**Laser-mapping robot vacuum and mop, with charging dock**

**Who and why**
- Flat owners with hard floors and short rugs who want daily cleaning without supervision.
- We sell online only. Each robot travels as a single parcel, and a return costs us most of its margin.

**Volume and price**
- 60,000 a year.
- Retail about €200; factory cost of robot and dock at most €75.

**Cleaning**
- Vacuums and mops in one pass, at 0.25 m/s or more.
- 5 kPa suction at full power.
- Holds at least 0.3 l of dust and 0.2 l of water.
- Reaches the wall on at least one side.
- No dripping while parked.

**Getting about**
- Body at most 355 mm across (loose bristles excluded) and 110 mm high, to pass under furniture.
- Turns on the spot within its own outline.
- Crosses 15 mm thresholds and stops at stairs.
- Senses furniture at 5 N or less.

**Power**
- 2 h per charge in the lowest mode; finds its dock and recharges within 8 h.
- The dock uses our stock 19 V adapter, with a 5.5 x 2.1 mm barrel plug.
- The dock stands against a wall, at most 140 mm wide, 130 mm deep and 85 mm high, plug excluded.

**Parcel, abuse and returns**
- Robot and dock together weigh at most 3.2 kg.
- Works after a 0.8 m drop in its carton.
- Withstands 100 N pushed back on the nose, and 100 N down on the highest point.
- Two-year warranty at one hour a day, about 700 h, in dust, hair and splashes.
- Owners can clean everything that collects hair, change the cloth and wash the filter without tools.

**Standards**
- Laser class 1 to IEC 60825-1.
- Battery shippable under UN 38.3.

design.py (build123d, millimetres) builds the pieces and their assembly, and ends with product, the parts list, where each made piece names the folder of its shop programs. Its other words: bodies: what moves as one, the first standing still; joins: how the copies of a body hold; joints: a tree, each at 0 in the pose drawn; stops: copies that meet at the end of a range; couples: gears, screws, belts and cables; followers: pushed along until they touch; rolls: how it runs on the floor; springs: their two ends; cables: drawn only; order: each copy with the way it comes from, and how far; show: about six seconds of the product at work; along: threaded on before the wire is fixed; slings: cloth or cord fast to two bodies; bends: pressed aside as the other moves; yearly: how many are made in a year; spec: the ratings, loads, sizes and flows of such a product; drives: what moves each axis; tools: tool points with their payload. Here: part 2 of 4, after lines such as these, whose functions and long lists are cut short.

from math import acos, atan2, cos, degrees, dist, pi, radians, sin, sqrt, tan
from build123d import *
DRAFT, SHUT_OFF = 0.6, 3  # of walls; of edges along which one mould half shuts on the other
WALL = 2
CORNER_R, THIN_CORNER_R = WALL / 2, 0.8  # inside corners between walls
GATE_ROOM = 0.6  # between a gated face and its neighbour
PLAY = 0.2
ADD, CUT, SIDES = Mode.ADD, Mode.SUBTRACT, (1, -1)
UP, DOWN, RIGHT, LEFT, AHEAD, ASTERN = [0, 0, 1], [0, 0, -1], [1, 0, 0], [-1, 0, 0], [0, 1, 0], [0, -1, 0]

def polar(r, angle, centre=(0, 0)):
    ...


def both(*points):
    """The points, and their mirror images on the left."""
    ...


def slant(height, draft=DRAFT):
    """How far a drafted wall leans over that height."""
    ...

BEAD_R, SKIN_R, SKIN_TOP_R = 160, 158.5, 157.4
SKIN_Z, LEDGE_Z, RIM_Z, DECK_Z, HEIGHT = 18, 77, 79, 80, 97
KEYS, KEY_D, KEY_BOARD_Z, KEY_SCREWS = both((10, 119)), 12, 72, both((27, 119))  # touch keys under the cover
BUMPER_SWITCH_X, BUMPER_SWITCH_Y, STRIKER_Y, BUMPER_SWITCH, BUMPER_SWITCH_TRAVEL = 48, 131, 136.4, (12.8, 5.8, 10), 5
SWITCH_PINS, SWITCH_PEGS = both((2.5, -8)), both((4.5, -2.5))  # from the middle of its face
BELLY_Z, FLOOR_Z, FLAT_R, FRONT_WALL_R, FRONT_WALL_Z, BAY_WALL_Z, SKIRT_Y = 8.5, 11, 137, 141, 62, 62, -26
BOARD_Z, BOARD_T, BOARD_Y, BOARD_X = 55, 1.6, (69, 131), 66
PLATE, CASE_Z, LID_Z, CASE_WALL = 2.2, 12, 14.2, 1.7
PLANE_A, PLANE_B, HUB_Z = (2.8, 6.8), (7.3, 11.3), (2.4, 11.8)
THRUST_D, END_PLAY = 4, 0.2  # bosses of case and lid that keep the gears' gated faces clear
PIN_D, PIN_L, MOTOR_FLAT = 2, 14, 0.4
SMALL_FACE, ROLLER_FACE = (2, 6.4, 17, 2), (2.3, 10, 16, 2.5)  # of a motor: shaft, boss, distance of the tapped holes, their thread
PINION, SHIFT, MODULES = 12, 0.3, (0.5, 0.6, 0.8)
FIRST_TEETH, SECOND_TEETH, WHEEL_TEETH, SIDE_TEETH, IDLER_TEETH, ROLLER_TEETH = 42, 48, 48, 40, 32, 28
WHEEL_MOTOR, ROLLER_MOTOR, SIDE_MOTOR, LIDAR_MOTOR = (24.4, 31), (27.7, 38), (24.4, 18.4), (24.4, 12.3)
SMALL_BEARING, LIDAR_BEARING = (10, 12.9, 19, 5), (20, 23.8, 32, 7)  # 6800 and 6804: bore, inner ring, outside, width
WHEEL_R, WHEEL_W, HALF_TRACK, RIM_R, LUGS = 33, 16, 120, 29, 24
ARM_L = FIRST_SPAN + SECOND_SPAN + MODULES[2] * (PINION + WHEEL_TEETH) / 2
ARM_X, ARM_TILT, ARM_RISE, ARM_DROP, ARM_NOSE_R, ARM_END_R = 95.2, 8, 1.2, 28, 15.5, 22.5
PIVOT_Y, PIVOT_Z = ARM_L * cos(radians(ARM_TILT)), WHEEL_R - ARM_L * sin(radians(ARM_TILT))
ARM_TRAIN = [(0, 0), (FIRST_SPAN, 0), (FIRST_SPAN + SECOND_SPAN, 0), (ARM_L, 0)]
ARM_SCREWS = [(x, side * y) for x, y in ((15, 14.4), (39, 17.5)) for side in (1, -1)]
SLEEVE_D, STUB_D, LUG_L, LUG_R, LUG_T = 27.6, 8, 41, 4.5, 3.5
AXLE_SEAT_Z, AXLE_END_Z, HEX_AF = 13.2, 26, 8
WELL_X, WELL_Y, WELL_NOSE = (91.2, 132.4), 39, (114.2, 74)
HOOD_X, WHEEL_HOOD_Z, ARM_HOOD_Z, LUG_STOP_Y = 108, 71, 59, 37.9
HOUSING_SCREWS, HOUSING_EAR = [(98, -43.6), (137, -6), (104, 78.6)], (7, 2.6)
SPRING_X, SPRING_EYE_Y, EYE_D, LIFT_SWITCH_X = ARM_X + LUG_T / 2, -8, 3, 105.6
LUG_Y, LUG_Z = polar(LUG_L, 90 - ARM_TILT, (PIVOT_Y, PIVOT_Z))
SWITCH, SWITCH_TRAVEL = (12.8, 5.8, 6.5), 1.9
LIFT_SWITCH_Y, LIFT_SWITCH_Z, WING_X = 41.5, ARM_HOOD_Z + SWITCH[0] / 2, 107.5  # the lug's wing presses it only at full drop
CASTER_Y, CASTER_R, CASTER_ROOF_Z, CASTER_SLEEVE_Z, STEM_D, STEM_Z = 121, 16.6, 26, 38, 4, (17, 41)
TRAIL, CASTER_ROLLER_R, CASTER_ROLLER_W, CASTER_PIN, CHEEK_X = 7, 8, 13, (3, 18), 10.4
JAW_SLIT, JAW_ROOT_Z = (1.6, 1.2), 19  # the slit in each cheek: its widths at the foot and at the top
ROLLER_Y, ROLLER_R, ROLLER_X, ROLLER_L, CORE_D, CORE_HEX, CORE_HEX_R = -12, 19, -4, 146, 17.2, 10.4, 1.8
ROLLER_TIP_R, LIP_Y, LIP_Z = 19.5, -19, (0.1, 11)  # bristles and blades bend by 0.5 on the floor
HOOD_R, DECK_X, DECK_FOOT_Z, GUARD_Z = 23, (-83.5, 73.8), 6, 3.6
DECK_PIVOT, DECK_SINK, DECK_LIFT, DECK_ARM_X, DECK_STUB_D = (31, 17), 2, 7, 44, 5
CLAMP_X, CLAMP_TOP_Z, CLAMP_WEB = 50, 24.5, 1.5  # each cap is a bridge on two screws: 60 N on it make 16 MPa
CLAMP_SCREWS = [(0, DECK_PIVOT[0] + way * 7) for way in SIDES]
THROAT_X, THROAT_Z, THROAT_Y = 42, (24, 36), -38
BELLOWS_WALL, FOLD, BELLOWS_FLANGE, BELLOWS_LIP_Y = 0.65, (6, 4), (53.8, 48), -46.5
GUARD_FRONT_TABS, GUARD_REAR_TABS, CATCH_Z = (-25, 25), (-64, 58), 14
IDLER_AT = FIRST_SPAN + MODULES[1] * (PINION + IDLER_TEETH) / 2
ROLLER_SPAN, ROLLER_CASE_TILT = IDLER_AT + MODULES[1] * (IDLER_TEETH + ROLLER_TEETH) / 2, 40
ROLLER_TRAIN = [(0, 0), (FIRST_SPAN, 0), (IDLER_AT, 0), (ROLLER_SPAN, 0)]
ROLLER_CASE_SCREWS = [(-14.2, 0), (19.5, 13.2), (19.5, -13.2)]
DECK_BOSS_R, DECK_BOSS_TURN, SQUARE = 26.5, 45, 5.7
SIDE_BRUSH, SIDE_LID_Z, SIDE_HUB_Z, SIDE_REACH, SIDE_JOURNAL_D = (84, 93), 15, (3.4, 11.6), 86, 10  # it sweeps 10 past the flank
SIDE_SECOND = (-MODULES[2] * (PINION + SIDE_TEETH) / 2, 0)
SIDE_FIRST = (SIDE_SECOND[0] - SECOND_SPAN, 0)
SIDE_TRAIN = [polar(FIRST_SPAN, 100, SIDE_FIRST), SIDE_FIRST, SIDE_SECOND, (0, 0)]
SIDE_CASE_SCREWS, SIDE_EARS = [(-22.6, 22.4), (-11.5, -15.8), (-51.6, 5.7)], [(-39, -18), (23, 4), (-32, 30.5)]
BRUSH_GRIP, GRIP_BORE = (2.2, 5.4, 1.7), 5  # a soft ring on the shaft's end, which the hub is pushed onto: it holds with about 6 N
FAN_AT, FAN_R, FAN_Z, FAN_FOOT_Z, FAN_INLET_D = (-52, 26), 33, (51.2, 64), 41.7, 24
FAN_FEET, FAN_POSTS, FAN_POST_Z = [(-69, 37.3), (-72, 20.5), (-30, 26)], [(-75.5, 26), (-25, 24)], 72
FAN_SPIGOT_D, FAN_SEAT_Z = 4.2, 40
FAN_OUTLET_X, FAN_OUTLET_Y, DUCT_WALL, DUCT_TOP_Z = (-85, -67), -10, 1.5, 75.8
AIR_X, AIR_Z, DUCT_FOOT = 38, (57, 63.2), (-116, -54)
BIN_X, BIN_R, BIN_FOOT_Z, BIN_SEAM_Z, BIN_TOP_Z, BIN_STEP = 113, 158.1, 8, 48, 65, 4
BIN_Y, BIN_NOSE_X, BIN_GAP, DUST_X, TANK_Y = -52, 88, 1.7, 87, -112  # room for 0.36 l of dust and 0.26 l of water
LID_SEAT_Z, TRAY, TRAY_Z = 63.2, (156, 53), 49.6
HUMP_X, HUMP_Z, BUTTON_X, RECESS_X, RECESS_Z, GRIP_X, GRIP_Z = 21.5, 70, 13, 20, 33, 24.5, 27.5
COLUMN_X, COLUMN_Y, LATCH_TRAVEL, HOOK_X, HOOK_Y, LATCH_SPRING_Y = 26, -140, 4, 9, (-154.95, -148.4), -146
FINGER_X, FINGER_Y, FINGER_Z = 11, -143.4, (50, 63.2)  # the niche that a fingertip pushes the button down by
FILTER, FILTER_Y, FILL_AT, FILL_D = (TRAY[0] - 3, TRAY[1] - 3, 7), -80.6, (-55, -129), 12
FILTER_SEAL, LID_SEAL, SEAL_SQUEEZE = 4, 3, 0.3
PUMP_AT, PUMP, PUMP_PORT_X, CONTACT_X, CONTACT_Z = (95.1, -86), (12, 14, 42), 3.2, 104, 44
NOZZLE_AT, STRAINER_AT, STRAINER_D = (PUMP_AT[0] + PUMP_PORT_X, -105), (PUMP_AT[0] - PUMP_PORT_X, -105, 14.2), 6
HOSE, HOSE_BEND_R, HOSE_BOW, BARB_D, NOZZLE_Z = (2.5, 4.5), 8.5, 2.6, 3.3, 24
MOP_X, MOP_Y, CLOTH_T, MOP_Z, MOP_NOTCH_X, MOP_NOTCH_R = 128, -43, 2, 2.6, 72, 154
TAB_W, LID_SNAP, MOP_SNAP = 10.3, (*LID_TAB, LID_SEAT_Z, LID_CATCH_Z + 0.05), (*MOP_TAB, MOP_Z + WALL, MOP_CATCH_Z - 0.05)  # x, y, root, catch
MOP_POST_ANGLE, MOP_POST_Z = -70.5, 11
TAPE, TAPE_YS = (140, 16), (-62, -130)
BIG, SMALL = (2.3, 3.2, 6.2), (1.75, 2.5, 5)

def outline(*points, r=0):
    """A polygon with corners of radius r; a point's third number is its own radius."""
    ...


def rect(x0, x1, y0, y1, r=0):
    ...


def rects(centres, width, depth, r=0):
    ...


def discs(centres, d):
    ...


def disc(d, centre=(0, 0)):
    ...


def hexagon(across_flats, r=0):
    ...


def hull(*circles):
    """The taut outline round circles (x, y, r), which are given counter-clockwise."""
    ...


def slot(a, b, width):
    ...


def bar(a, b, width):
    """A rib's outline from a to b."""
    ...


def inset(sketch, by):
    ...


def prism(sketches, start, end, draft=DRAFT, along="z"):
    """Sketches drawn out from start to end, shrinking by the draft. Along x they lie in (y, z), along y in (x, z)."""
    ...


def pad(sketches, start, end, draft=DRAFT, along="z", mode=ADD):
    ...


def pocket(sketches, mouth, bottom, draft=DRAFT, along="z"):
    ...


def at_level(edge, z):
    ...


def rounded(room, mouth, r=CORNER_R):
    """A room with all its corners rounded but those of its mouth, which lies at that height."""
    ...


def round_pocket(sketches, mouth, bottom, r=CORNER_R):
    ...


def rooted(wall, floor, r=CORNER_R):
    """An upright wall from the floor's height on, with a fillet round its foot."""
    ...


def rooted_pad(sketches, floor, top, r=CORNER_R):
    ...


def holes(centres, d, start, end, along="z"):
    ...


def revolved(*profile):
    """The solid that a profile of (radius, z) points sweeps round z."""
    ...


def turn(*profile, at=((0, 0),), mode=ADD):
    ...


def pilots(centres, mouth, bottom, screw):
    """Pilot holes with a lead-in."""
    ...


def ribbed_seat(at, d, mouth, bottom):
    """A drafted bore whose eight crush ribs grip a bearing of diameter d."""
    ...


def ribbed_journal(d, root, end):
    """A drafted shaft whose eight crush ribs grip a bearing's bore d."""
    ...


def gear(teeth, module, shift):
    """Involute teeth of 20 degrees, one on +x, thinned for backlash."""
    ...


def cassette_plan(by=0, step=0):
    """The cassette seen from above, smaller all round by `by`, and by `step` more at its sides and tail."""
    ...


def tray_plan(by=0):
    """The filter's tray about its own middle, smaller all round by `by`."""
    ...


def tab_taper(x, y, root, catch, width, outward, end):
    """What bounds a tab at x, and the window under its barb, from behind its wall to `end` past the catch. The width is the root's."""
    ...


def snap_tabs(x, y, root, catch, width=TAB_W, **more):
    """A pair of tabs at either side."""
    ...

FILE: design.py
def barb_windows(x, y, root, catch, width=TAB_W, outward=0, end=0):
    """The room that the mould takes under the barbs of a pair of tabs."""
    return [tab_taper(side * x, y, root, catch, width, outward, end) for side in SIDES]


def lid_ring(outer, inner):
    """A band round the tray, between two distances from its wall, that is open at the outlet."""
    return tray_plan(outer) - tray_plan(inner) - rect(-AIR_X, AIR_X, 0, 40)


def make_filter_lid():
    gap = LID_SEAL * (1 - SEAL_SQUEEZE)
    with BuildPart() as p:
        pad(cassette_plan(slant(LID_SEAT_Z - BIN_SEAM_Z)) & rect(-BIN_X, BIN_X, TANK_Y + 1.8, 0), LID_SEAT_Z, BIN_TOP_Z, 0)
        pad(Pos(0, FILTER_Y) * lid_ring(gap, gap + 1.2), LID_SEAT_Z, TRAY_Z + FILTER[2])  # it stiffens the lid, and stands on the filter's frame only
        add(barb_windows(*LID_SNAP), mode=CUT)
        add(snap_tabs(*LID_SNAP))
    return p.part


def make_latch():
    low, front, (rear, ahead) = BIN_SEAM_Z + PLAY, COLUMN_Y - 1.5, HOOK_Y
    with BuildPart() as p:
        pad(rect(-BUTTON_X, BUTTON_X, -170, front) & disc(2 * BIN_R - 0.4), low, BIN_TOP_Z)
        pad(rect(-BUTTON_X - 3, BUTTON_X + 3, -154.6, -152.8), low, BIN_TOP_Z - WALL - PLAY)
        pocket(rect(-FINGER_X, FINGER_X, *FINGER_Z, 1), -BIN_R, FINGER_Y, along="y")
        fillet(p.edges().filter_by_position(Axis.Y, FINGER_Y - 0.01, FINGER_Y + 0.01), THIN_CORNER_R)
        side_view = outline((rear, BIN_TOP_Z), (ahead, BIN_TOP_Z), (ahead - 0.06, HUMP_Z), (rear + 1.5, HUMP_Z + 3.5), (rear + 0.5, HUMP_Z + 3.5), (rear + 0.07, HUMP_Z + 2.4))
        add(prism(side_view, -20, 20, 0, "x")[0] & prism(rect(-HOOK_X, HOOK_X, -160, -140), BIN_TOP_Z, HUMP_Z + 5)[0])
        pocket([rect(x - 2.1, x + 2.1, rear + 1.8, ahead - 1.6) for x in (-5.4, 0, 5.4)], HUMP_Z + 4, BIN_TOP_Z)
        pad(disc(3.8, (0, LATCH_SPRING_Y)), low, low - 3, 3)
    return p.part


def make_fill_plug():
    """With a tab to pull it by, and a pinhole that vents the tank."""
    r = FILL_D / 2
    with BuildPart() as p:
        turn((0.65, 63.4), (r - 1.8, 63.4), (r - 1.7, 57.5), (r - 0.4, 57.5), (r + 0.2, 59), (r + 0.3, 63.4), (8.8, 63.4), (8.7, BIN_TOP_Z), (0.65, BIN_TOP_Z))
        pad(slot((7, 0), (12, 0), 7), 63.4, BIN_TOP_Z, 3)
    return p.part


def mop_plan(by=0):
    return disc(2 * (BEAD_R - by)) & rect(-MOP_X + by, MOP_X - by, -200, MOP_Y - by, 8 - by)


RUNNEL_Y = -81
MOP_OUTLETS = [(x, RUNNEL_Y - 14) for x in (-75, -25, 25, 75)]


def runnels(width):
    """Channels that fork twice, so that the water has the same way to each outlet."""
    (x, start), y, r = NOZZLE_AT, RUNNEL_Y, width / 2
    runs = [(x, x, start, y), (0, x, y, y), (0, 0, y - 7, y), (-50, 50, y - 7, y - 7),
            *[run for u in (-50, 50) for run in ((u, u, y - 14, y - 7), (u - 25, u + 25, y - 14, y - 14))]]
    return rects([NOZZLE_AT], width + 1, width + 3)[0] + [rect(x0 - r, x1 + r, y0 - r, y1 + r) for x0, x1, y0, y1 in runs]


def make_mop_plate():
    top = MOP_Z + WALL
    inner = BIN_R - BIN_STEP + 0.1
    with BuildPart() as p:
        pad(mop_plan(3), CLOTH_T, 6.5)
        pocket(rects([(0, v) for v in TAPE_YS], TAPE[0] + 1, TAPE[1] + 1), CLOTH_T, MOP_Z, 0)  # the tapes lie flush
        pocket(mop_plan(4.8), 6.5, top, 0)
        rim = prism((disc(2 * inner + 4.2) - disc(2 * inner)) & rect(-104, 104, -170, -100), top, SKIN_Z - 0.4)[0]
        add([rim, rooted(rim, top) & prism(disc(2 * inner + 1), top, 6, 0)[0]])
        pad((disc(2 * BIN_R - 0.4) - disc(2 * inner + 2)) & rect(-46, 46, -170, -100), CLOTH_T, 10)
        pad((disc(2 * BIN_R - 0.8) - disc(2 * inner + 1)) & rect(-GRIP_X, GRIP_X, -170, -100), top, GRIP_Z)  # the grip
        pad(discs(both(polar(inner + 1.9, MOP_POST_ANGLE)), 3.4), CLOTH_T, MOP_POST_Z)
        rooted_pad([runnels(4.8) - runnels(2.4), rect(-90, 90, -120.6, -119.4), rect(-68, 68, -58.6, -57.4)], top, BIN_FOOT_Z, 0.5)
        holes(MOP_OUTLETS, 1.5, CLOTH_T, top)
        add(barb_windows(*MOP_SNAP), mode=CUT)
        add(snap_tabs(*MOP_SNAP))
    return p.part


def make_mop_cloth():
    with BuildPart() as p:
        pad(mop_plan() - (rect(-MOP_NOTCH_X, MOP_NOTCH_X, -170, -100) - disc(2 * MOP_NOTCH_R)), 0, CLOTH_T, 0)
    return p.part


def make_hook_tape():
    with BuildPart() as p:
        pad(rects([(0, 0)], *TAPE), CLOTH_T, MOP_Z, 0)
    return p.part


def make_filter():
    """Pleats in a frame, which has a rebate for its seal and two tabs to lift it by."""
    width, depth, height = FILTER
    last = 4 * int(width / 8) - 8
    with BuildPart() as p:
        pad(tray_plan(FILTER_SEAL * (1 - SEAL_SQUEEZE)), 0, FILTER_SEAL, 0)
        pad(tray_plan((TRAY[0] - width) / 2), FILTER_SEAL, height, 0)
        for face, way in ((0, 1), (height, -1)):
            shift = 2 * (way > 0)
            pleats = [outline((x - 1.6, face), (x + 1.6, face), (x, face + way * (height - 1))) for x in range(shift - last - 2, last + 3, 4)]
            pocket(pleats, -depth / 2 + 3, depth / 2 - 3, 0, "y")
        pad(rects(both((last - 8, 0)), 0.8, 14), height, height + 5.5, 0)
    return p.part


BARB_Z = BIN_SEAM_Z - BIN_FOOT_Z - WALL


def make_hose(feed):
    """From the pump, in a free bow, down to the nozzle over the mop or to the strainer's elbow."""
    (x, y), z = NOZZLE_AT if feed else STRAINER_AT[:2], BIN_SEAM_Z
    way = [(x, PUMP_AT[1] - PUMP[1] / 2 - 0.3, z), (x, y - HOSE_BOW, z), (x, y, NOZZLE_Z + 1), (x, y, NOZZLE_Z - 6)]
    with BuildPart() as p:
        with BuildLine() as path:
            FilletPolyline(*way, radius=HOSE_BEND_R)
        sweep(Plane(way[0], z_dir=AHEAD) * (disc(HOSE[1]) - disc(HOSE[0])).face(), path.wire())
    return p.part


def make_pump():
    width, depth, height = PUMP
    ports = both((PUMP_PORT_X, BARB_Z))
    with BuildPart() as p:
        pad(rect(-width / 2, width / 2, -depth / 2, depth / 2, 2), 0, height, 0)
        pad(discs(ports, BARB_D), 0, -depth / 2 - 5, 0, "y")
        holes(ports, 1.8, 1, -depth / 2 - 5, "y")
        holes([(0, BARB_Z)], 2.4, -PUMP_PORT_X - 1, PUMP_PORT_X + 1, "x")
        pad(rects(both((3, 0)), 0.4, 2), height, height + 2.5, 0)
    return p.part


def make_strainer():
    """About the foot of its barb. It is pushed through the tank's wall from the dry side; its mesh is drawn as slits"""
    wall, barb = TANK_Y - STRAINER_AT[1], NOZZLE_Z - STRAINER_AT[2]
    with BuildPart() as p:
        pad(disc(5), 2, wall, 0, "y")
        pad(disc(STRAINER_D + 1), wall + 2.4, wall + 1.25, 0, "y")
        pad(disc(STRAINER_D + 0.06), wall + 1.25, wall - 1.3, 0, "y")
        pad(disc(STRAINER_D - 0.4), wall - 1.3, wall - 6, 0, "y")
        pad(disc(BARB_D), 0, barb, 0)
        holes([(0, 0)], 1.8, 0, barb)
        holes([(0, 0)], 2.4, 1, wall - 5.4, "y")
        pocket(rects([(0, wall - v) for v in (2.6, 4.4)], 1.6, 1.3), -4, 4, 0)
    return p.part


def make_contact_block(pins):
    """Three contacts in a block that sits in a notch of a wall: pads on the cassette, sprung pins on the chassis. Its flange takes their push."""
    places = [(x, 0) for x in (-3.5, 0, 3.5)]
    with BuildPart() as p:
        pad([rect(-6, 6, -2.6, 0), rect(-7.5, 7.5, 0, 0.6)], -4, 4, 0)
        pad(discs(places, 2), 0.6, 0.6 + pins, 0, "y")
        pad(discs(places, 1), -2.6, -4, 0, "y")
    return p.part


def soft_sheets():
    """Outline and thickness of each seal, pad and lip."""
    def ring(width):
        return -width * SEAL_SQUEEZE, width * (1 - SEAL_SQUEEZE)

    outer, inner = ring(FILTER_SEAL)
    return {"dirt": (rect(-THROAT_X - 4, THROAT_X + 4, -10, 10, 5) - rect(-THROAT_X, THROAT_X, -6, 6, 3), 3.2),
            "air": (rect(-AIR_X - 4, AIR_X + 4, -6.6, 6.6, 3) - rect(-AIR_X, AIR_X, -3.1, 3.1, 1), 3),
            "filter": (tray_plan(outer + slant(LID_SEAT_Z - TRAY_Z)) - tray_plan(inner), FILTER_SEAL),
            "lid": (lid_ring(*ring(LID_SEAL)), LID_SEAL),
            "battery": (rect(-25, 25, -8, 8, 2), 1),
            "fan": (disc(FAN_INLET_D + 10) - disc(FAN_INLET_D), 1.5),
            "key": (disc(KEY_D), 5),
            "felt": (disc(15) - disc(3), 1),
            "mount": (disc(9) - disc(FAN_SPIGOT_D), 2),
            "lip": (rect(-ROLLER_L / 2, ROLLER_L / 2, *LIP_Z), 1)}


def make_flat(which):
    plan, thickness = soft_sheets()[which]
    with BuildPart() as p:
        pad(plan, 0, thickness, 0)
    return p.part



def shaft_section(face=SMALL_FACE, tight=0):
    """A motor's shaft with its flat."""
    r = face[0] / 2 - tight
    return disc(2 * r) & rect(-2, r - MOTOR_FLAT, -2, 2)


def gear_disc(teeth, module, shift, plane, hub_r):
    """A toothed rim on a web of even thickness."""
    low, high = plane
    pad(gear(teeth, module, shift), low, high, 0)
    web = disc(module * (teeth - 2.5 + 2 * shift) - 3.2) - disc(2 * hub_r)
    add(prism(web, low, low + 1, 3) + prism(web, high, high - 1, 3), mode=CUT)


def make_motor_pinion(face=SMALL_FACE):
    with BuildPart() as p:
        pad(gear(PINION, MODULES[0], SHIFT), PLANE_A[0] - 0.3, PLANE_A[1] + 0.2, 0)
        pocket(shaft_section(face, 0.04), 0, CASE_Z, 0)
    return p.part


def make_first_gear():
    with BuildPart() as p:
        gear_disc(FIRST_TEETH, MODULES[0], -SHIFT, PLANE_A, 4.6)
        pad(gear(PINION, MODULES[1], SHIFT), PLANE_A[1], HUB_Z[1], 0)
        holes([(0, 0)], PIN_D + PLAY, *HUB_Z)
    return p.part


def make_second_gear():
    with BuildPart() as p:
        gear_disc(SECOND_TEETH, MODULES[1], -SHIFT, PLANE_B, 4.2)
        pad(gear(PINION, MODULES[2], SHIFT), PLANE_B[0] + 1, HUB_Z[0], 0)
        holes([(0, 0)], PIN_D + PLAY, *HUB_Z)
    return p.part


def make_idler_gear():
    with BuildPart() as p:
        gear_disc(IDLER_TEETH, MODULES[1], -SHIFT, PLANE_B, 3.8)
        pad(disc(4), PLANE_B[0], HUB_Z[0])
        holes([(0, 0)], PIN_D + PLAY, *HUB_Z)
    return p.part


STUB_END_Z = GATE_ROOM - END_PLAY  # a last gear's gated end, short of its bore's floor


def output_gear(teeth, bearing, shoulder_d, shoulder_z, journal_z, end_z, screw):
    """A last gear with its shaft: a journal in the case, one in the lid, and a hexagon for the hub."""
    with BuildPart() as p:
        gear_disc(teeth, MODULES[2], -SHIFT, PLANE_A, shoulder_d / 2)
        pad(disc(STUB_D), PLANE_A[0], STUB_END_Z, 0)
        pad(disc(10.5), PLANE_A[0], HUB_Z[0], 0)
        pad(disc(shoulder_d), PLANE_A[1], shoulder_z)
        if bearing:
            ribbed_journal(SMALL_BEARING[0], shoulder_z, journal_z)
        else:
            pad(disc(SIDE_JOURNAL_D), shoulder_z, journal_z)
        pad(hexagon(HEX_AF), journal_z, end_z)
        pocket(disc(5.6), 0, end_z - 11)
        pilots([(0, 0)], end_z, end_z - 9.5, screw)
    return p.part


def make_wheel_gear():
    return output_gear(WHEEL_TEETH, True, 12.2, AXLE_SEAT_Z, AXLE_SEAT_Z + SMALL_BEARING[3] - 0.1, AXLE_END_Z, BIG)


def make_side_gear():
    top = SIDE_LID_Z + LID_Z
    return output_gear(SIDE_TEETH, False, 11.4, HUB_Z[1], top - SIDE_HUB_Z[1], top - SIDE_HUB_Z[0] - 3.6, SMALL)


def make_roller_gear():
    with BuildPart() as p:
        pad(gear(ROLLER_TEETH, MODULES[1], SHIFT), *PLANE_B, 0)
        pad(disc(12.4), PLANE_B[0], 1 + SMALL_BEARING[3], 0)
        ribbed_journal(SMALL_BEARING[0], 1 + SMALL_BEARING[3], 0.3)
        pad([disc(4), disc(9) - disc(6)], PLANE_B[1], HUB_Z[1], 0)
        pad(disc(4), HUB_Z[1], LID_Z - GATE_ROOM, 0)
        pocket(rect(-3, 3, -3, 3, 0.6), 0.3, 9)
    return p.part


def make_motor(size, face=SMALL_FACE, encoder=False):
    """The can with its bearing boss and terminals; a wheel motor carries a Hall board on its tail."""
    (d, length), (shaft, boss, apart, thread) = size, face
    with BuildPart() as p:
        turn((0, -length), (d / 2, -length, 1), (d / 2, 0, 0.6), (boss / 2, 0), (boss / 2, boss / 4), (0, boss / 4))
        if encoder:
            pad(disc(d - 1), -length, -length - 1.6, 0)
            pad(rect(-5, 5, 7, 10.4), -length - 1.6, -length - 5, 0)
        else:
            pad(rects([(d / 2 - 3.5, 0), (3.5 - d / 2, 0)], 0.4, 2), -length, -length - 2, 0)
        holes([(0, 0)], shaft + 0.06, -length + (-2 if encoder else 2), 3)
        holes([(0, apart / 2), (0, -apart / 2)], thread, 0, -3.5)
    return p.part


def make_motor_shaft(size, face=SMALL_FACE, end=PLANE_A[1] + 0.2, encoder=False):
    """The knurl beside its flat, which keeps the pinion on, isn't drawn"""
    tail = -size[1] + (-2.2 if encoder else 2.2)
    with BuildPart() as p:
        pad(disc(face[0]), tail, HUB_Z[0], 0)
        pad(shaft_section(face), HUB_Z[0], end, 0)
        if encoder:
            pad(disc(12), tail, tail - 2.5, 0)
    return p.part


def make_screw(d, length, head=None):
    """A pan head with a cross recess; with a point unless its head (diameter, height) is given."""
    across, high = head or (1.9 * d, 0.83 * d)
    tip = [(0.38 * d, -length), (d / 2, 0.12 * d - length)] if head else [(0.1 * d, -length), (d / 2, 0.8 * d - length)]
    with BuildPart() as p:
        turn((0, -length), *tip, (d / 2, 0), (across / 2, 0), (across / 2, 0.5 * high), (0.33 * across, high), (0, high))
        pocket([rect(-0.45 * d, 0.45 * d, -0.1 * d, 0.1 * d), rect(-0.1 * d, 0.1 * d, -0.45 * d, 0.45 * d)], high, 0.45 * high, 0)
    return p.part


def make_pin(d, length):
    with BuildPart() as p:
        turn((0, 0), (0.4 * d, 0), (d / 2, 0.1 * d), (d / 2, length - 0.1 * d), (0.4 * d, length), (0, length))
    return p.part


def make_ring(bore, outside, width):
    with BuildPart() as p:
        pad(disc(outside) - disc(bore), 0, width, 0)
    return p.part


def make_bearing(size, inner):
    bore, middle, outside, width = size
    return make_ring(bore, middle, width) if inner else make_ring(middle + 0.1, outside, width)


def make_coil(spring):
    return make_ring(spring["outer"] - 2 * spring["wire"], spring["outer"], spring["fitted_length"])


def make_lift_switch():
    """A microswitch whose plunger stands out along +z, with two tags for its leads."""
    length, width, height = SWITCH
    with BuildPart() as p:
        pad(rect(-length / 2, length / 2, -width / 2, width / 2), 0, -height, 0)
        pad(rects([(-5, 0), (0, 0)], 0.9, 0.4), -height, -height - 2.2, 0)
        pocket(rect(-1.55, 1.55, -1.05, 1.05), 0, -4, 0)
    return p.part


def make_bumper_switch():
    """Its plunger stands out along +z. Two pins and two pegs go through the board; the pegs take the push."""
    length, width, height = BUMPER_SWITCH
    with BuildPart() as p:
        pad(rect(-length / 2, length / 2, -width / 2, width / 2), 0, -height, 0)
        pad(discs(SWITCH_PINS, 0.8), width / 2, width / 2 + BOARD_T + 1.4, 0, "y")
        pad(discs(SWITCH_PEGS, 1.5), width / 2, width / 2 + BOARD_T + 0.4, 0, "y")
        pocket(rect(-2.55, 2.55, -1.05, 1.05), 0, -BUMPER_SWITCH_TRAVEL - 2.1, 0)
    return p.part


def make_plunger(width, out):
    """Drawn fully out."""
    with BuildPart() as p:
        pad(rect(-width / 2, width / 2, -1, 1), -2, out, 0)
    return p.part


def gear_case(circles, train, screws):
    """The cup of a gear case, with two seats for gear pins, and the lid's bosses."""
    plan, pins = hull(*circles), train[1:3]
    pad(plan + discs(screws, SMALL[2] - 0.2), CASE_Z, 0)
    round_pocket(inset(plan, CASE_WALL) - discs(screws, SMALL[2] - 0.2), CASE_Z, PLATE, THIN_CORNER_R)
    pilots(screws, CASE_Z, CASE_Z - 8, SMALL)
    pad(discs(pins, 4.4), 0, -1, 0)
    pad(disc(THRUST_D, train[1]), PLATE, PLANE_A[0] - END_PLAY, 0)


def case_holes(train, face=SMALL_FACE):
    """The gear pins end in blind holes, here and in the lid, and so can't wander."""
    holes(train[1:3], PIN_D - 0.02, PLANE_A[0], 0.1)
    holes(train[:1], face[1] + 0.1, -2, PLATE)
    holes(motor_screws(train, face), face[3] + 0.3, -2, PLATE)


def motor_screws(train, face=SMALL_FACE):
    return [polar(face[2] / 2, heading(*train[:2]) + side, train[0]) for side in (90, -90)]


def heading(a, b):
    return degrees(atan2(b[1] - a[1], b[0] - a[0]))


def gear_lid(circles, train, screws):
    """The lid of a gear case, located by a spigot."""
    plan = hull(*circles)
    pad(plan + discs(screws, SMALL[2] + 0.6), CASE_Z, LID_Z, 0)
    spigot = inset(plan, CASE_WALL + 0.1) - inset(plan, CASE_WALL + 1.1) - discs(screws, SMALL[2] + 0.6)
    pad([f for f in spigot.faces() if f.area > 3], CASE_Z, CASE_Z - 0.5, 0)
    pad(discs(train[1:3], 4.8), LID_Z, LID_Z + 1.2, 0)
    pad(disc(THRUST_D, train[2]), CASE_Z, PLANE_B[1] + END_PLAY, 0)
    holes(train[1:3], PIN_D + 0.05, PLANE_B[1], LID_Z)
    holes(screws, SMALL[1], CASE_Z, LID_Z)


# ---------------------------------------------------------------- wheels

ARM_CIRCLES = [(0, 0, ARM_NOSE_R), (ARM_L, 0, ARM_END_R)]


def hook_room():
    """What is cut from a lug round its eye, for the spring's hook. The spring lies along +x, and +y is up."""
    return outline((1, -4.8, 0.4), (8, -4.8), (8, 6), (1, 6)) - disc(2 * EYE_D)


def make_arm_case(side=1):
    with BuildPart() as p:
        gear_case(ARM_CIRCLES, ARM_TRAIN, ARM_SCREWS)
        turn((11, 0.5), (ARM_NOSE_R - 0.3, 0.5), (ARM_NOSE_R - 0.35, -1.5), (SLEEVE_D / 2, -1.5), (SLEEVE_D / 2 - 0.05, -5.7), (SLEEVE_D / 2 - 0.3, -6), (11, -6))  # inner pivot
        turn((0, -6), (WHEEL_MOTOR[0] / 2 + 0.35, -6), (WHEEL_MOTOR[0] / 2 + 0.25, 0, THIN_CORNER_R), (0, 0), mode=CUT)
        lug = slot((0, -10), (0, -LUG_L), 2 * LUG_R) + outline((-10, -11), (0, -30), (13, -15)) - inset(hull(*ARM_CIRCLES), 1)
        pad(max(lug.faces(), key=lambda f: f.area), LUG_T, 0)
        pocket([disc(EYE_D, (0, -LUG_L)), Pos(0, -LUG_L) * Rot(0, 0, ARM_TILT) * hook_room().mirror(Plane.XZ)], 0, LUG_T, 0)
        pad(rect(-LUG_R, -1.9, -LUG_L - 2.2, -LUG_L + 2.2) & disc(2 * LUG_R - 0.2, (0, -LUG_L)), LUG_T, WING_X - ARM_X)  # presses the lift switch
        pad(disc(STUB_D + 3.6, ARM_TRAIN[3]), 0, -1.4, 0)
        holes([ARM_TRAIN[3]], STUB_D + PLAY, PLATE, -0.2)
        case_holes(ARM_TRAIN)
        if side < 0:
            mirror(about=Plane.XZ, mode=Mode.REPLACE)
    return p.part


def make_arm_lid():
    _, _, outside, width = SMALL_BEARING
    top = AXLE_SEAT_Z + width
    with BuildPart() as p:
        gear_lid(ARM_CIRCLES, ARM_TRAIN, ARM_SCREWS)
        turn((0, LID_Z), (5.65, LID_Z), (5.6, 16.6), (STUB_D / 2, 16.6), (STUB_D / 2 - 0.04, 20.2), (STUB_D / 2 - 0.4, 20.6), (0, 20.6))  # outer pivot
        pocket(disc(5), CASE_Z, 18.6)
        pad(disc(outside + 4, ARM_TRAIN[3]), LID_Z, top)
        ribbed_seat(ARM_TRAIN[3], outside, top, AXLE_SEAT_Z)
        holes([ARM_TRAIN[3]], outside - 2.4, CASE_Z, AXLE_SEAT_Z)
    return p.part


def rim_r(z):
    """The hub's rim is crowned, which keys the tyre."""
    return RIM_R - slant(abs(z))


def make_wheel_hub():
    half, middle = WHEEL_W / 2, HALF_TRACK - ARM_X
    seat, end = AXLE_SEAT_Z + SMALL_BEARING[3] - middle, AXLE_END_Z + PLAY - middle
    with BuildPart() as p:
        turn((rim_r(half), -half), (RIM_R, 0), (rim_r(half), half), (RIM_R - 1.7, half), (RIM_R - 1.9, end + WALL, CORNER_R), (0, end + WALL), (0, seat), (6.3, seat),
             (6.4, end, CORNER_R), (12.1, end, CORNER_R), (12, -half), (13.4, -half), (13.6, end, CORNER_R), (RIM_R - 1.9, end, CORNER_R), (RIM_R - 1.7, -half))
        pad([bar(polar(5, a), polar(RIM_R - 1, a), 1.4) for a in range(0, 360, 60)] + [disc(11) - disc(8)], end + WALL, half - 1)
        pocket(hexagon(HEX_AF + 0.15), seat, end)
        holes([(0, 0)], BIG[1], end, half)
    return p.part


def make_tyre():
    half, pitch = WHEEL_W / 2, 360 / LUGS
    with BuildPart() as p:
        for way, shift in ((1, 0), (-1, pitch / 2)):
            gaps = [bar(polar(WHEEL_R - 1.8, a), polar(WHEEL_R + 1, a), 3.2) for a in (shift + pitch * (k + 0.5) + 1 for k in range(LUGS))]
            pad(disc(2 * WHEEL_R) - gaps, 0, way * half)
        turn((0, -half), (rim_r(half), -half), (RIM_R, 0), (rim_r(half), half), (0, half), mode=CUT)
    return p.part


def well_plan(by=0, r=0):
    (inner, outer), (neck, nose) = WELL_X, WELL_NOSE
    return outline((inner + by, by - WELL_Y), (outer - by, by - WELL_Y), (outer - by, WELL_Y - by), (neck - by, WELL_Y - by), (neck - by, nose - by), (inner + by, nose - by), r=r)


def saddles(sides=(1,)):
    """Half bores for the arm's two pivots."""
    add([s for side in sides for d, a, b in ((SLEEVE_D, WELL_X[0] - 1, WELL_X[0] + 3), (STUB_D, WELL_NOSE[0] - 3, WELL_NOSE[0] + 1))
         for s in prism(disc(d + PLAY, (PIVOT_Y, PIVOT_Z)), side * a, side * b, 0, "x")], mode=CUT)


def hoods(by):
    """The hoods over wheel and arm, smaller all round by `by`."""
    wheel = outline((-45, 10), (45, 10), (45, 44), (18, WHEEL_HOOD_Z, 14), (-18, WHEEL_HOOD_Z, 14), (-45, 44))
    arm = outline((-45, 10), (80, 10), (80, 42), (66, ARM_HOOD_Z, 4), (-13, ARM_HOOD_Z, 4), (-45, 24))
    plans = rect(HOOD_X + by, WELL_X[1] - by, by - WELL_Y, WELL_Y - by), rect(WELL_X[0] + by, WELL_NOSE[0] - by, by - WELL_Y + 0.5, WELL_NOSE[1] - by)
    return [prism(plan, PIVOT_Z, 75)[0] & prism(inset(side_view, by) if by else side_view, 80, 140, 0, "x")[0] for plan, side_view in zip(plans, (wheel, arm))]

def make_wheel_housing(side=1):
    with BuildPart() as p:
        add(hoods(0))
        fillet([edge for edge in p.edges() if edge.is_interior and edge.length > 10 and edge.bounding_box().size.X < 1], CORNER_R)  # where the two hoods meet
        pad([slot(at, (at[0] + dx, at[1] + dy), HOUSING_EAR[0]) for at, (dx, dy) in zip(HOUSING_SCREWS, ((0, 3), (-3, 0), (0, -3)))], PIVOT_Z, PIVOT_Z + HOUSING_EAR[1], 0)
        add([rounded(hood, PIVOT_Z) for hood in hoods(WALL)], mode=CUT)
        holes(HOUSING_SCREWS, BIG[1], PIVOT_Z, PIVOT_Z + HOUSING_EAR[1])
        saddles()
        pad(rect(WELL_X[0] + 2, 101, -2, 2), ARM_HOOD_Z - 1, PIVOT_Z + ARM_L * sin(radians(ARM_TILT + ARM_RISE)) + ARM_END_R - slant(6), 0)  # the arm's upper stop
        pocket(rect(ARM_X - 0.6, ARM_X + LUG_T + 0.6, LUG_STOP_Y, 68), 50, ARM_HOOD_Z, 0)  # its rear end is the lower stop
        eye = prism(slot((SPRING_EYE_Y, 55), (SPRING_EYE_Y, LUG_Z), 2 * LUG_R) + outline((SPRING_EYE_Y - 4.5, 58), (3, 58), (SPRING_EYE_Y, 63)), 90, 105, 0, "x")[0]
        add(eye & prism(rect(ARM_X, ARM_X + LUG_T, -20, 10), ARM_HOOD_Z - 0.5, 75)[0])
        pocket([Pos(SPRING_EYE_Y, LUG_Z) * s for s in (disc(EYE_D), hook_room())], ARM_X - 1, ARM_X + LUG_T + 1, 0, "x")
        pocket(rect(ARM_X, WING_X + 0.8, 61.6, 68), 50, ARM_HOOD_Z, 0)  # lets the wing through
        y = LIFT_SWITCH_Y - SWITCH[2] / 2
        nest = rects([(LIFT_SWITCH_X, y)], SWITCH[1] - 0.06, SWITCH[2] - 0.06)[0]
        pad(inset(nest, -1.6) - nest, ARM_HOOD_Z, ARM_HOOD_Z + 2.9, 0)
        pad(rects([(LIFT_SWITCH_X + s * (SWITCH[1] / 2 + 0.8), y) for s in SIDES], 1.54, SWITCH[2] - 1), ARM_HOOD_Z + 2.9, ARM_HOOD_Z + 10)  # cheeks; a rib of the shell closes the nest
        if side < 0:
            mirror(about=Plane.YZ, mode=Mode.REPLACE)
    return p.part


# ---------------------------------------------------------------- caster

def make_caster_fork():
    top, cheek = CASTER_ROOF_Z - 0.6, CASTER_ROLLER_W / 2 + 0.3
    with BuildPart() as p:
        turn((CASTER_R, 10.5), (CASTER_R - 0.2, top, 3), (4.2, top), (4.2, CASTER_ROOF_Z - 0.1), (0, CASTER_ROOF_Z - 0.1), (0, STEM_Z[0] + 1.2), (4, STEM_Z[0] + 1.2),
             (4.1, top - WALL), (CASTER_R - 1.7, top - WALL, 1.5), (CASTER_R - 1.5, 10.5))
        side_view = hull((-TRAIL, CASTER_ROLLER_R, 4), (0, top - 1.5, 0.5), (-TRAIL - 3.7, top - 1.5, 0.5))
        for side in (1, -1):
            add(prism(side_view, -15, 15, 0, "x")[0] & prism(rect(side * (cheek - 0.15), side * CHEEK_X, -15, 5), top - 1, 3)[0])
            pad(rect(side * (cheek - 0.15), side * CHEEK_X, -CASTER_R, -TRAIL) & disc(2 * CASTER_R - 2), top - 1.5, 10.5)
        skid = prism(outline((2, 3.5), (3.5, 3.5), (CASTER_R - 1.4, 10.5), (CASTER_R - 1.4, top - 2.5), (14, top - 1.5), (1.8, top - 1.5)), -9, 9, 0, "x")[0]
        add([skid & rib for rib in prism(rects(both((4.4, 9)), 1.9, 20), top - 1, 3)])  # skids that lift the roller onto a step
        # keyholes that open downward: the roller pulls out by hand with its pin, and the robot's weight presses it home
        throat = CASTER_PIN[0] / 2 - 0.24
        mouth = outline(*[(u - TRAIL, z) for u, z in ((-throat, CASTER_ROLLER_R), (-throat, 6.4), (-2, 3), (2, 3), (throat, 6.4), (throat, CASTER_ROLLER_R))])
        pocket(disc(CASTER_PIN[0], (-TRAIL, CASTER_ROLLER_R)) + mouth, -CASTER_PIN[1] / 2 - 0.1, CASTER_PIN[1] / 2 + 0.1, 0, "x")
        # a slit up from the pin's seat frees each cheek's front jaw, which springs aside for the pin
        slit_y = throat - JAW_SLIT[0] / 2 - TRAIL
        pocket(hull((slit_y, 2, JAW_SLIT[0] / 2), (slit_y, JAW_ROOT_Z, JAW_SLIT[1] / 2)), -CHEEK_X - 0.1, CHEEK_X + 0.1, 0, "x")
        holes([(0, 0)], STEM_D - 0.08, STEM_Z[0], CASTER_ROOF_Z)
    return p.part


def make_caster_roller():
    half, r, bore = CASTER_ROLLER_W / 2, CASTER_ROLLER_R, (CASTER_PIN[0] + PLAY) / 2
    with BuildPart() as p:
        turn((bore + 0.07, -half), (3.2, -half), (3.3, -1), (r - 2.5, -1), (r - 2.4, 0.4 - half), (r - 1, 0.4 - half), (r, -2, 12), (r, 2, 12), (r - 1, half - 0.4),
             (r - 2.4, half - 0.4), (r - 2.5, 1), (3.3, 1), (3.2, half), (bore + 0.07, half), (bore, 0))
    return p.part


def make_caster_stem():
    low, high = STEM_Z
    groove = CASTER_SLEEVE_Z + 0.2  # for a DIN 6799 clip, 3.2
    with BuildPart() as p:
        turn((0, low), (3, low, 0.4), (3, low + 1.2), (STEM_D / 2, low + 1.2), (STEM_D / 2, groove), (1.6, groove), (1.6, groove + 0.65), (STEM_D / 2, groove + 0.65),
             (STEM_D / 2, high - 0.4), (STEM_D / 2 - 0.4, high), (0, high))
    return p.part


def make_clip():
    with BuildPart() as p:
        pad(disc(7) - disc(3.2) - outline((0, -1.35), (4, -1.9), (4, 1.9), (0, 1.35)), 0, 0.6, 0)
    return p.part


# ---------------------------------------------------------------- brush deck

ROLLER_CIRCLES = [(0, 0, 14.6), (ROLLER_SPAN, 0, 12.4)]
ROLLER_EARS = [polar(DECK_BOSS_R, 180 + side * DECK_BOSS_TURN, ROLLER_TRAIN[3]) for side in (1, -1)]
DECK_BOSSES = [polar(DECK_BOSS_R, ROLLER_CASE_TILT + side * DECK_BOSS_TURN, (ROLLER_Y, ROLLER_R)) for side in (1, -1)]
CAP_X, CAP_SIDE, THROAT_MID_Z = (-87.5, -79.6), 9, sum(THROAT_Z) / 2


def make_roller_case():
    _, _, outside, width = SMALL_BEARING
    with BuildPart() as p:
        gear_case(ROLLER_CIRCLES, ROLLER_TRAIN, ROLLER_CASE_SCREWS)
        pad(disc(ROLLER_MOTOR[0] + 1), 0, -1, 0)
        pad([slot(at, (at[0], at[1] * 0.6), 6.4) - inset(hull(*ROLLER_CIRCLES), 1) for at in ROLLER_EARS], WALL, 0, 0)
        holes(ROLLER_EARS, SMALL[1], 0, WALL)
        pad(disc(outside + 4, ROLLER_TRAIN[3]), PLATE, 1 + width)
        ribbed_seat(ROLLER_TRAIN[3], outside, 1 + width, 1)
        holes([ROLLER_TRAIN[3]], outside - 2.4, 0, 1)
        case_holes(ROLLER_TRAIN, ROLLER_FACE)
    return p.part


def make_roller_lid():
    with BuildPart() as p:
        gear_lid(ROLLER_CIRCLES, ROLLER_TRAIN, ROLLER_CASE_SCREWS)
        pad(disc(7.4, ROLLER_TRAIN[3]), LID_Z, LID_Z + 1.4, 0)
        holes([ROLLER_TRAIN[3]], 4 + PLAY, CASE_Z, LID_Z)
    return p.part


def arch(r, foot, lean):
    """A round-topped opening about the roller's axis, seen along it."""
    return (disc(2 * r, (ROLLER_Y, ROLLER_R)) & rect(-99, 99, ROLLER_R, 99)) + outline(*[(ROLLER_Y + u, z) for u, z in ((-r - lean, foot), (r + lean, foot), (r, ROLLER_R), (-r, ROLLER_R))])


def throat_plan(by=0):
    """The outside of the throat's mouth about its middle, larger all round by `by`."""
    over = WALL - slant(ROLLER_Y - THROAT_Y) + by
    x, z = THROAT_X + over, (THROAT_Z[1] - THROAT_Z[0]) / 2 + over
    return rect(-x, x, -z, z, 2 + over)


APRON_X = THROAT_X + WALL + 0.4  # half the wall under the throat, at its top


def make_brush_deck():
    left, right = DECK_X
    pivot_y, pivot_z = DECK_PIVOT
    low, high = THROAT_Z
    with BuildPart() as p:
        add(prism(arch(HOOD_R, DECK_FOOT_Z, 0.2), -99, right, 0, "x")[0] & prism(rect(left, 99, -60, 40), DECK_FOOT_Z, 60)[0])
        add(prism(arch(CAP_SIDE / 2 + 2.2, DECK_FOOT_Z, 0.2), -99, left + 1, 0, "x")[0] & prism(rect(CAP_X[0] - 1.9, 0, -60, 40), DECK_FOOT_Z, 60)[0])
        pad(rect(-THROAT_X - WALL, THROAT_X + WALL, low - WALL, high + WALL, 4), ROLLER_Y, THROAT_Y, along="y")
        pad(Pos(0, THROAT_MID_Z) * throat_plan(0.24), THROAT_Y + 1, THROAT_Y, 0, "y")  # a bead for the bellows' cuff
        apron = prism(rect(-60, 60, ROLLER_Y - HOOD_R - 0.5, ROLLER_Y - HOOD_R + 4), THROAT_MID_Z, DECK_FOOT_Z)[0]
        add(apron & prism(rect(-APRON_X, APRON_X, -60, 0), THROAT_MID_Z, DECK_FOOT_Z, -SHUT_OFF)[0])
        clear = [(y, FLOOR_Z + (pivot_y - y) * tan(radians(DECK_SINK))) for y in (5, 20)]
        arm = outline(*clear, (23, FLOOR_Z + 1.2), (pivot_y + 10, FLOOR_Z + 1.2), (pivot_y + 9.9, pivot_z), (pivot_y + 2, pivot_z + 5), (3, 33))
        for x, _ in both((DECK_ARM_X, 0)):  # each arm sinks onto the chassis's floor; its tail is the upper stop
            add(prism(arm, -60, 60, 0, "x")[0] & prism(rect(x - 1.6, x + 1.6, -10, 50), FLOOR_Z, 40)[0])
            pad(disc(DECK_STUB_D - 0.1, DECK_PIVOT), x, x / DECK_ARM_X * (CLAMP_X + 2), 0, "x")
        top, front = DECK_BOSSES
        lugs = [disc(5.4, top) + outline((top[0] - 2.7, top[1]), (top[0] - 2.8, 39), (top[0] + 2.8, 39), (top[0] + 2.7, top[1])), slot(front, (front[0] - 4, front[1]), 5.4)]
        add([s & prism(rect(right - 8, 99, -60, 40), front[1], 60)[0] for s in prism(lugs[:1], 60, right, 0, "x")] + prism(lugs[1], right - 8, right, 0, "x"))
        catches = [(x, ROLLER_Y + HOOD_R + 0.2) for x in GUARD_FRONT_TABS] + [(x, ROLLER_Y - HOOD_R - 0.2) for x in GUARD_REAR_TABS]
        pad(rects(catches, 12, 2.2), DECK_FOOT_Z, CATCH_Z)
        room = prism(arch(HOOD_R - WALL, DECK_FOOT_Z, 0.2), -99, 99, 0, "x")[0] & prism(rect(left + WALL - 0.2, right - WALL + 0.2, -60, 40), DECK_FOOT_Z, 60)[0]
        add(room.solid().fillet(CORNER_R, [edge for edge in room.edges() if edge.bounding_box().size.X < 1 and not at_level(edge, DECK_FOOT_Z)]), mode=CUT)
        pocket(rect(-THROAT_X, THROAT_X, low, high, 2), THROAT_Y, ROLLER_Y - 8, along="y")
        half = CAP_SIDE / 2 + 0.1
        seat = outline(*[(ROLLER_Y + u, *rest) for u, *rest in ((-half - 0.2, DECK_FOOT_Z), (half + 0.2, DECK_FOOT_Z), (half, ROLLER_R + half, 3), (-half, ROLLER_R + half, 3))])
        add(prism(seat, -99, -70, 0, "x")[0] & prism(rect(CAP_X[0] - 0.4, 0, -60, 40), DECK_FOOT_Z, 60)[0], mode=CUT)
        pocket(arch(4.6, DECK_FOOT_Z, 0.2), right - 4, right, 0, "x")
        holes(DECK_BOSSES, SMALL[0], right, right - 6, "x")
        holes([polar(ROLLER_SPAN - IDLER_AT, ROLLER_CASE_TILT, (ROLLER_Y, ROLLER_R))], 4.6, right, right - 1.2, "x")
    return p.part


def make_deck_clamp():
    y, z = DECK_PIVOT
    with BuildPart() as p:
        pad(discs(CLAMP_SCREWS, SMALL[2] + 0.2) + bar(*CLAMP_SCREWS, 3.2), z, CLAMP_TOP_Z)
        holes([DECK_PIVOT], DECK_STUB_D + 0.1, -4, 4, "x")
        pilots(CLAMP_SCREWS, z, CLAMP_TOP_Z - 1.3, SMALL)
    return p.part


def core_profile():
    half, r = ROLLER_L / 2, CORE_D / 2
    return (0, -half), (r - slant(half), -half), (r, 0), (r - slant(half), half), (0, half)


def make_roller_core():
    half = ROLLER_L / 2
    with BuildPart() as p:
        turn(*core_profile())
        for way in (1, -1):
            round_pocket(hexagon(CORE_HEX, CORE_HEX_R), way * half, way * 1.2, THIN_CORNER_R)
    return p.part


def make_bristle_row():
    """Nylon tufts on a backing strip, along z; they stand out along +x."""
    with BuildPart() as p:
        pad(rect(CORE_D / 2 + 0.4, 11.5, -1.5, 1.5), -68, 68, 0)
        add([Plane((11.5, 0, z), z_dir=(1, 0, 0)) * Solid.make_cone(1.1, 1.7, ROLLER_TIP_R - 11.6) for z in range(-66, 67, 6)])
    return p.part


def make_roller_blades():
    """A sleeve with two chevron blades that sweep dirt to the middle."""
    half = ROLLER_L / 2 - 3
    chevron = outline((5.9, -half), (4.1, -half), (-5.9, 0), (4.1, half), (5.9, half), (-4.1, 0))
    with BuildPart() as p:
        blade = prism(chevron, 0, ROLLER_TIP_R + 0.1, along="y")[0] & prism(disc(2 * ROLLER_TIP_R), -half - 1, half + 1, 0)[0]
        add([blade, Rot(0, 0, 180) * blade])
        pad(disc(20.6), -half, half, 0)
        turn(*core_profile(), mode=CUT)
        pocket([rect(s * (CORE_D / 2 + 0.4), s * 11.5, -1.5, 1.5) for s in (1, -1)], -68, 68, 0)
    return p.part


def make_roller_end(drive):
    """A plug for the core's hexagon with a hair flange: with the driven square, or with a seat for the idle end's pin."""
    with BuildPart() as p:
        pad(hexagon(CORE_HEX + 0.1, CORE_HEX_R + 0.5), 0, -10)
        pad(disc(28), 0, 1.5, 0)
        if drive:
            pad(disc(8), 1.5, 4.9)
            pad(rect(-SQUARE / 2, SQUARE / 2, -SQUARE / 2, SQUARE / 2, 0.8), 4.9, 9.4, 7)  # tapered, so that the roller tilts out
            pocket(disc(5.4), -10, 3)
            pocket(disc(2.2), 3, 7.4)
        else:
            pocket(disc(7) - disc(5.2), -10, -2)
            holes([(0, 0)], 2.94, 1.5, -8)
    return p.part


def make_roller_cap():
    length = CAP_X[1] - CAP_X[0]
    with BuildPart() as p:
        pad(disc(16), 0, 1.4, 0)
        pad(rect(-CAP_SIDE / 2, CAP_SIDE / 2, -CAP_SIDE / 2, CAP_SIDE / 2, 3), 1.4, length)
        holes([(0, 0)], 3 + PLAY, 0, length - 1.4)
    return p.part


GUARD_SNAP = (HOOD_R + 1.4, 0, DECK_FOOT_Z, CATCH_Z)  # reach from the roller's axis, y, root and catch of the guard's tabs


def at_guard_tabs(pair):
    """Copies of a pair's first at the front tabs, and of its second at the rear ones."""
    return [Pos(x, ROLLER_Y) * Rot(0, 0, 90) * shape for shape, tabs in zip(pair, (GUARD_FRONT_TABS, GUARD_REAR_TABS)) for x in tabs]


def make_brush_guard():
    left, right = CAP_X[0] - 1.9, DECK_X[1] - 0.3
    reach = GUARD_SNAP[0]
    with BuildPart() as p:
        pad(rect(left, right, ROLLER_Y - reach - 3, ROLLER_Y + reach + 2.4, 3), DECK_FOOT_Z, GUARD_Z, 20)
        pocket(rect(ROLLER_X - ROLLER_L / 2 - 2.4, ROLLER_X + ROLLER_L / 2 + 2.4, ROLLER_Y + LIP_Y, ROLLER_Y + 15), GUARD_Z, DECK_FOOT_Z, 0)
        pad(rect(ROLLER_X - ROLLER_L / 2, ROLLER_X + ROLLER_L / 2, ROLLER_Y + LIP_Y - 1.6, ROLLER_Y + LIP_Y), DECK_FOOT_Z, LIP_Z[1])  # backs the lip
        pad([rect(CAP_X[0] + 1, CAP_X[0] + 3, ROLLER_Y - 4, ROLLER_Y + 4)], DECK_FOOT_Z, ROLLER_R - CAP_SIDE / 2)  # holds the cap up
        add(at_guard_tabs(barb_windows(*GUARD_SNAP)), mode=CUT)
        add(at_guard_tabs(snap_tabs(*GUARD_SNAP, thickness=1.2)))
    return p.part


BULKHEAD_Y = (BIN_Y + BIN_GAP, BIN_Y + BIN_GAP + 2.6)


def make_bellows():
    """Along -z from the throat's mouth to the bulkhead; its own y is up.

    Its cuff is stretched over the throat, and its flange is a wedge that drops into a channel on the bulkhead."""
    (depth, pitch), (half, top), t = FOLD, BELLOWS_FLANGE, BELLOWS_WALL
    path = throat_plan(t / 2).wire()
    folds = [(out, -t / 2 - k * pitch / 2) for k in range(4) for out in ((0, depth), (depth, 0))[k % 2]]

    def wedge(z):
        faces = BULKHEAD_Y[1] - slant(z - FLOOR_Z + 1) - 0.1, BELLOWS_LIP_Y + slant(z - BELLY_Z) + 0.1
        return [(z - THROAT_MID_Z, y - THROAT_Y) for y in faces]

    with BuildSketch(Plane.XZ) as section:
        with BuildLine():
            FilletPolyline((0, 1), *folds, (0, BELLOWS_LIP_Y - THROAT_Y - 0.5), radius=0.9)
        trace(line_width=t)
    with BuildPart() as p:
        sweep(Pos(path.bounding_box().max.X, 0) * section.sketch, path)
        pad(throat_plan(1) - throat_plan(-0.15), 0.4, 2.6, 0)
        flange = prism(outline(*wedge(FLOOR_Z), *wedge(top)[::-1]), -half, half, 0, "x")[0]
        add(flange - prism(throat_plan(), 0, -20, 0)[0])
    return p.part


# ---------------------------------------------------------------- side brush

SIDE_CIRCLES = [(0, 0, 19.4), (*SIDE_TRAIN[0], 14.2), (*SIDE_FIRST, 13.6), (*SIDE_SECOND, 17.6)]
SIDE_HUB_R, TUFT_R, TUFT_Z, TUFT_D, TUFT_SLOPE, TUFT_ANGLES = 11.5, (16, 24), 6.2, 2.2, 8, (85, 205, 325)


def make_side_case():
    with BuildPart() as p:
        gear_case(SIDE_CIRCLES, SIDE_TRAIN, SIDE_CASE_SCREWS)
        turn((12.4, 0), (14, 0), (14, -1.5), (12.4, -1.5), at=[SIDE_TRAIN[0]])
        pocket(disc(24.8, SIDE_TRAIN[0]), 0, -2, 0)
        pad(disc(STUB_D + 3.6), 0, -1.4, 0)
        holes([(0, 0)], STUB_D + PLAY, PLATE, -0.2)
        case_holes(SIDE_TRAIN)
    return p.part


def make_side_lid():
    end = SIDE_LID_Z + LID_Z - SIDE_HUB_Z[1] - 0.3
    with BuildPart() as p:
        gear_lid(SIDE_CIRCLES, SIDE_TRAIN, SIDE_CASE_SCREWS)
        pad([slot(at, polar(6, heading(at, (-25, 3)), at), 6.4) for at in SIDE_EARS], LID_Z - WALL, LID_Z, 0)
        holes(SIDE_EARS, SMALL[1], CASE_Z, LID_Z)
        pad(disc(14), LID_Z, end)
        pocket(disc(SIDE_JOURNAL_D + PLAY), CASE_Z, end)
    return p.part


def tuft_axis(r, angle=0):
    """The place on an arm's axis at that radius; its z runs outward and down."""
    level, fall = polar(1, -TUFT_SLOPE)
    return Plane((*polar(r, angle), TUFT_Z + (r - SIDE_HUB_R) * fall / level), z_dir=(*polar(level, angle), fall))


def make_side_hub(drilled=True):
    low, high = SIDE_HUB_Z
    root, mouth = TUFT_R
    with BuildPart() as p:
        turn((0, low), (7, low), (SIDE_HUB_R, TUFT_Z), (SIDE_HUB_R - 0.1, high - 0.5), (10, high - 0.5), (9.9, TUFT_Z + 1), (6.4, TUFT_Z), (6.2, high), (0, high))
        rim = prism(disc(2 * mouth), 0, high, 0)[0]
        add([tuft_axis(10.6, a) * Solid.make_cone(1.6, 2, mouth - 9) & rim for a in TUFT_ANGLES])
        if drilled:
            bore = revolved((0, -0.65), (TUFT_D / 2, 0), (TUFT_D / 2, 10), (0, 10))
            add([tuft_axis(root, a) * bore for a in TUFT_ANGLES], mode=CUT)
        pocket(hexagon(HEX_AF + 0.15), high, low + 3.5)
        holes([(0, 0)], GRIP_BORE, low, high)
    return p.part


def make_tuft():
    """Nylon bristles along +x, drawn as the floor bends them. Free, they run straight on from their hole, and their tips lie 5 lower."""
    root, mouth = TUFT_R
    start, tip_r = tuft_axis(mouth + 0.5).origin, 1
    length = SIDE_REACH - start.X
    fall = length * tan(radians(TUFT_SLOPE))
    bend = tip_r - (start.Z - fall)
    with BuildPart() as p:
        add(tuft_axis(root) * Solid.make_cylinder(TUFT_D / 2 - 0.02, mouth + 2 - root))
        for spread in (-1, 0, 1):
            line = [(u, start + Vector(u * length, spread * (0.45 + 5 * u), bend * (3 * u ** 2 - u ** 3) / 2 - fall * u)) for u in (0, 1 / 3, 2 / 3, 1)]
            loft([Plane(at, z_dir=RIGHT) * disc(1 + u * (2 * tip_r - 1)).face() for u, at in line])
    return p.part


# ---------------------------------------------------------------- fan and ducts

def volute(by=0):
    return disc(2 * (FAN_R - by), FAN_AT) + rect(FAN_OUTLET_X[0] + by + 0.2, FAN_OUTLET_X[1] - by, FAN_OUTLET_Y - by, FAN_AT[1])


def make_blower():
    low, high = FAN_Z
    with BuildPart() as p:
        pad(volute(), low, high, 0)
        pad(disc(28, FAN_AT), low, 33, 0)
        pad(discs(FAN_FEET, 8), low, FAN_FOOT_Z, 0)
        pad(discs(FAN_FEET, FAN_SPIGOT_D), FAN_FOOT_Z, FAN_SEAT_Z - WALL, 0)  # the screws seat on these, and squeeze the mounts by 15%
        pad(discs(FAN_POSTS, 5.2), high, FAN_POST_Z, 0)
        pad(rect(FAN_AT[0] - 4, FAN_AT[0] + 4, FAN_AT[1] + 12, FAN_AT[1] + 18), 35, 40, 0)
        pocket(volute(1.2), low + 1.2, high - 1.2, 0)
        holes([FAN_AT], FAN_INLET_D, high - 2, high)
        holes([FAN_AT], 3.06, 36, low + 2)
        holes(FAN_FEET, BIG[0], FAN_SEAT_Z - WALL, low - 2)
        holes(FAN_POSTS, SMALL[0], FAN_POST_Z, high)
    return p.part


def make_impeller():
    low, high = FAN_Z[0] + 1.8, FAN_Z[1] - 1.8
    with BuildPart() as p:
        turn((0, 36.2), (1.5, 36.2), (1.5, low), (26, low), (26, low + 1), (5, low + 1), (2, low + 5), (0, low + 5))
        pad([bar(polar(11, a), polar(25.5, a + 35), 0.9) for a in range(0, 360, 40)], low + 1, high - 0.9, 0)
        pad(disc(52) - disc(FAN_INLET_D), high - 0.9, high, 0)
    return p.part


def inlet_plan():
    x, y = FAN_AT
    mouth = AIR_X + 4.5
    return outline((-mouth, BULKHEAD_Y[0]), (mouth, BULKHEAD_Y[0]), (mouth, -33, 8), (-16, -11, 14), (x + 16.5, y + 18.5, 16), (x - 20.5, y + 18.5, 16), (x - 14, -2, 30), (-mouth, -32, 10))


def make_inlet_duct():
    shelf, sump, step = FAN_Z[1] + 1, AIR_Z[0] - 3.6, -14

    def body(by, foot_r, brow_r):
        side_view = outline((-60, sump + by), (step - 3 - by, sump + by, foot_r), (step - by, shelf + by, brow_r), (60, shelf + by), (60, 80), (-60, 80))
        return prism(inset(inlet_plan(), by) if by else inlet_plan(), DUCT_TOP_Z, sump - 1)[0] & prism(side_view, -99, 99, 0, "x")[0]

    with BuildPart() as p:
        add(body(0, 0, CORNER_R))
        add(rounded(body(DUCT_WALL, 2 * CORNER_R, CORNER_R + DUCT_WALL), DUCT_TOP_Z, THIN_CORNER_R), mode=CUT)
        ears = [slot(at, (at[0] * 0.8 + FAN_AT[0] * 0.2, at[1]), 6.4) - inset(inlet_plan(), 0.8) for at in FAN_POSTS]
        pad(ears, FAN_POST_Z, FAN_POST_Z + WALL, 0)
        holes([FAN_AT], FAN_INLET_D, shelf, shelf + DUCT_WALL)
        holes(FAN_POSTS, SMALL[1], FAN_POST_Z, FAN_POST_Z + WALL)
        pocket(rect(-AIR_X, AIR_X, *AIR_Z, 1), BULKHEAD_Y[0] - 1, BULKHEAD_Y[0] + 3, 0, "y")
    return p.part


def make_inlet_lid():
    with BuildPart() as p:
        pad(inlet_plan(), DUCT_TOP_Z, DUCT_TOP_Z + DUCT_WALL, 0)
        pad(inset(inlet_plan(), DUCT_WALL + 0.08) - inset(inlet_plan(), DUCT_WALL + 1.1), DUCT_TOP_Z, DUCT_TOP_Z - 1, 0)
    return p.part


def outlet_plan(by=0):
    """From the blower's spigot, between wheel housing and cassette bay, to the left grille; `by` gives the room inside."""
    left, right, over = FAN_OUTLET_X[0] - 1.5 + by, FAN_OUTLET_X[1] + 1.7 - by, 3 * bool(by)
    mouth = FAN_OUTLET_Y + 4 + over
    mitre = by * tan(pi / 8)
    return outline((right, mouth), (left, mouth), (left, -19 - mitre, 6), (-107.5 + mitre, -40 - by, 6), (-160, -40 - by), (-160, -73 + by), (-117 - mitre, -73 + by, 6),
                   (right, -21.3 + mitre, 12)) & disc(2 * (SKIN_R - 4.5 + over))
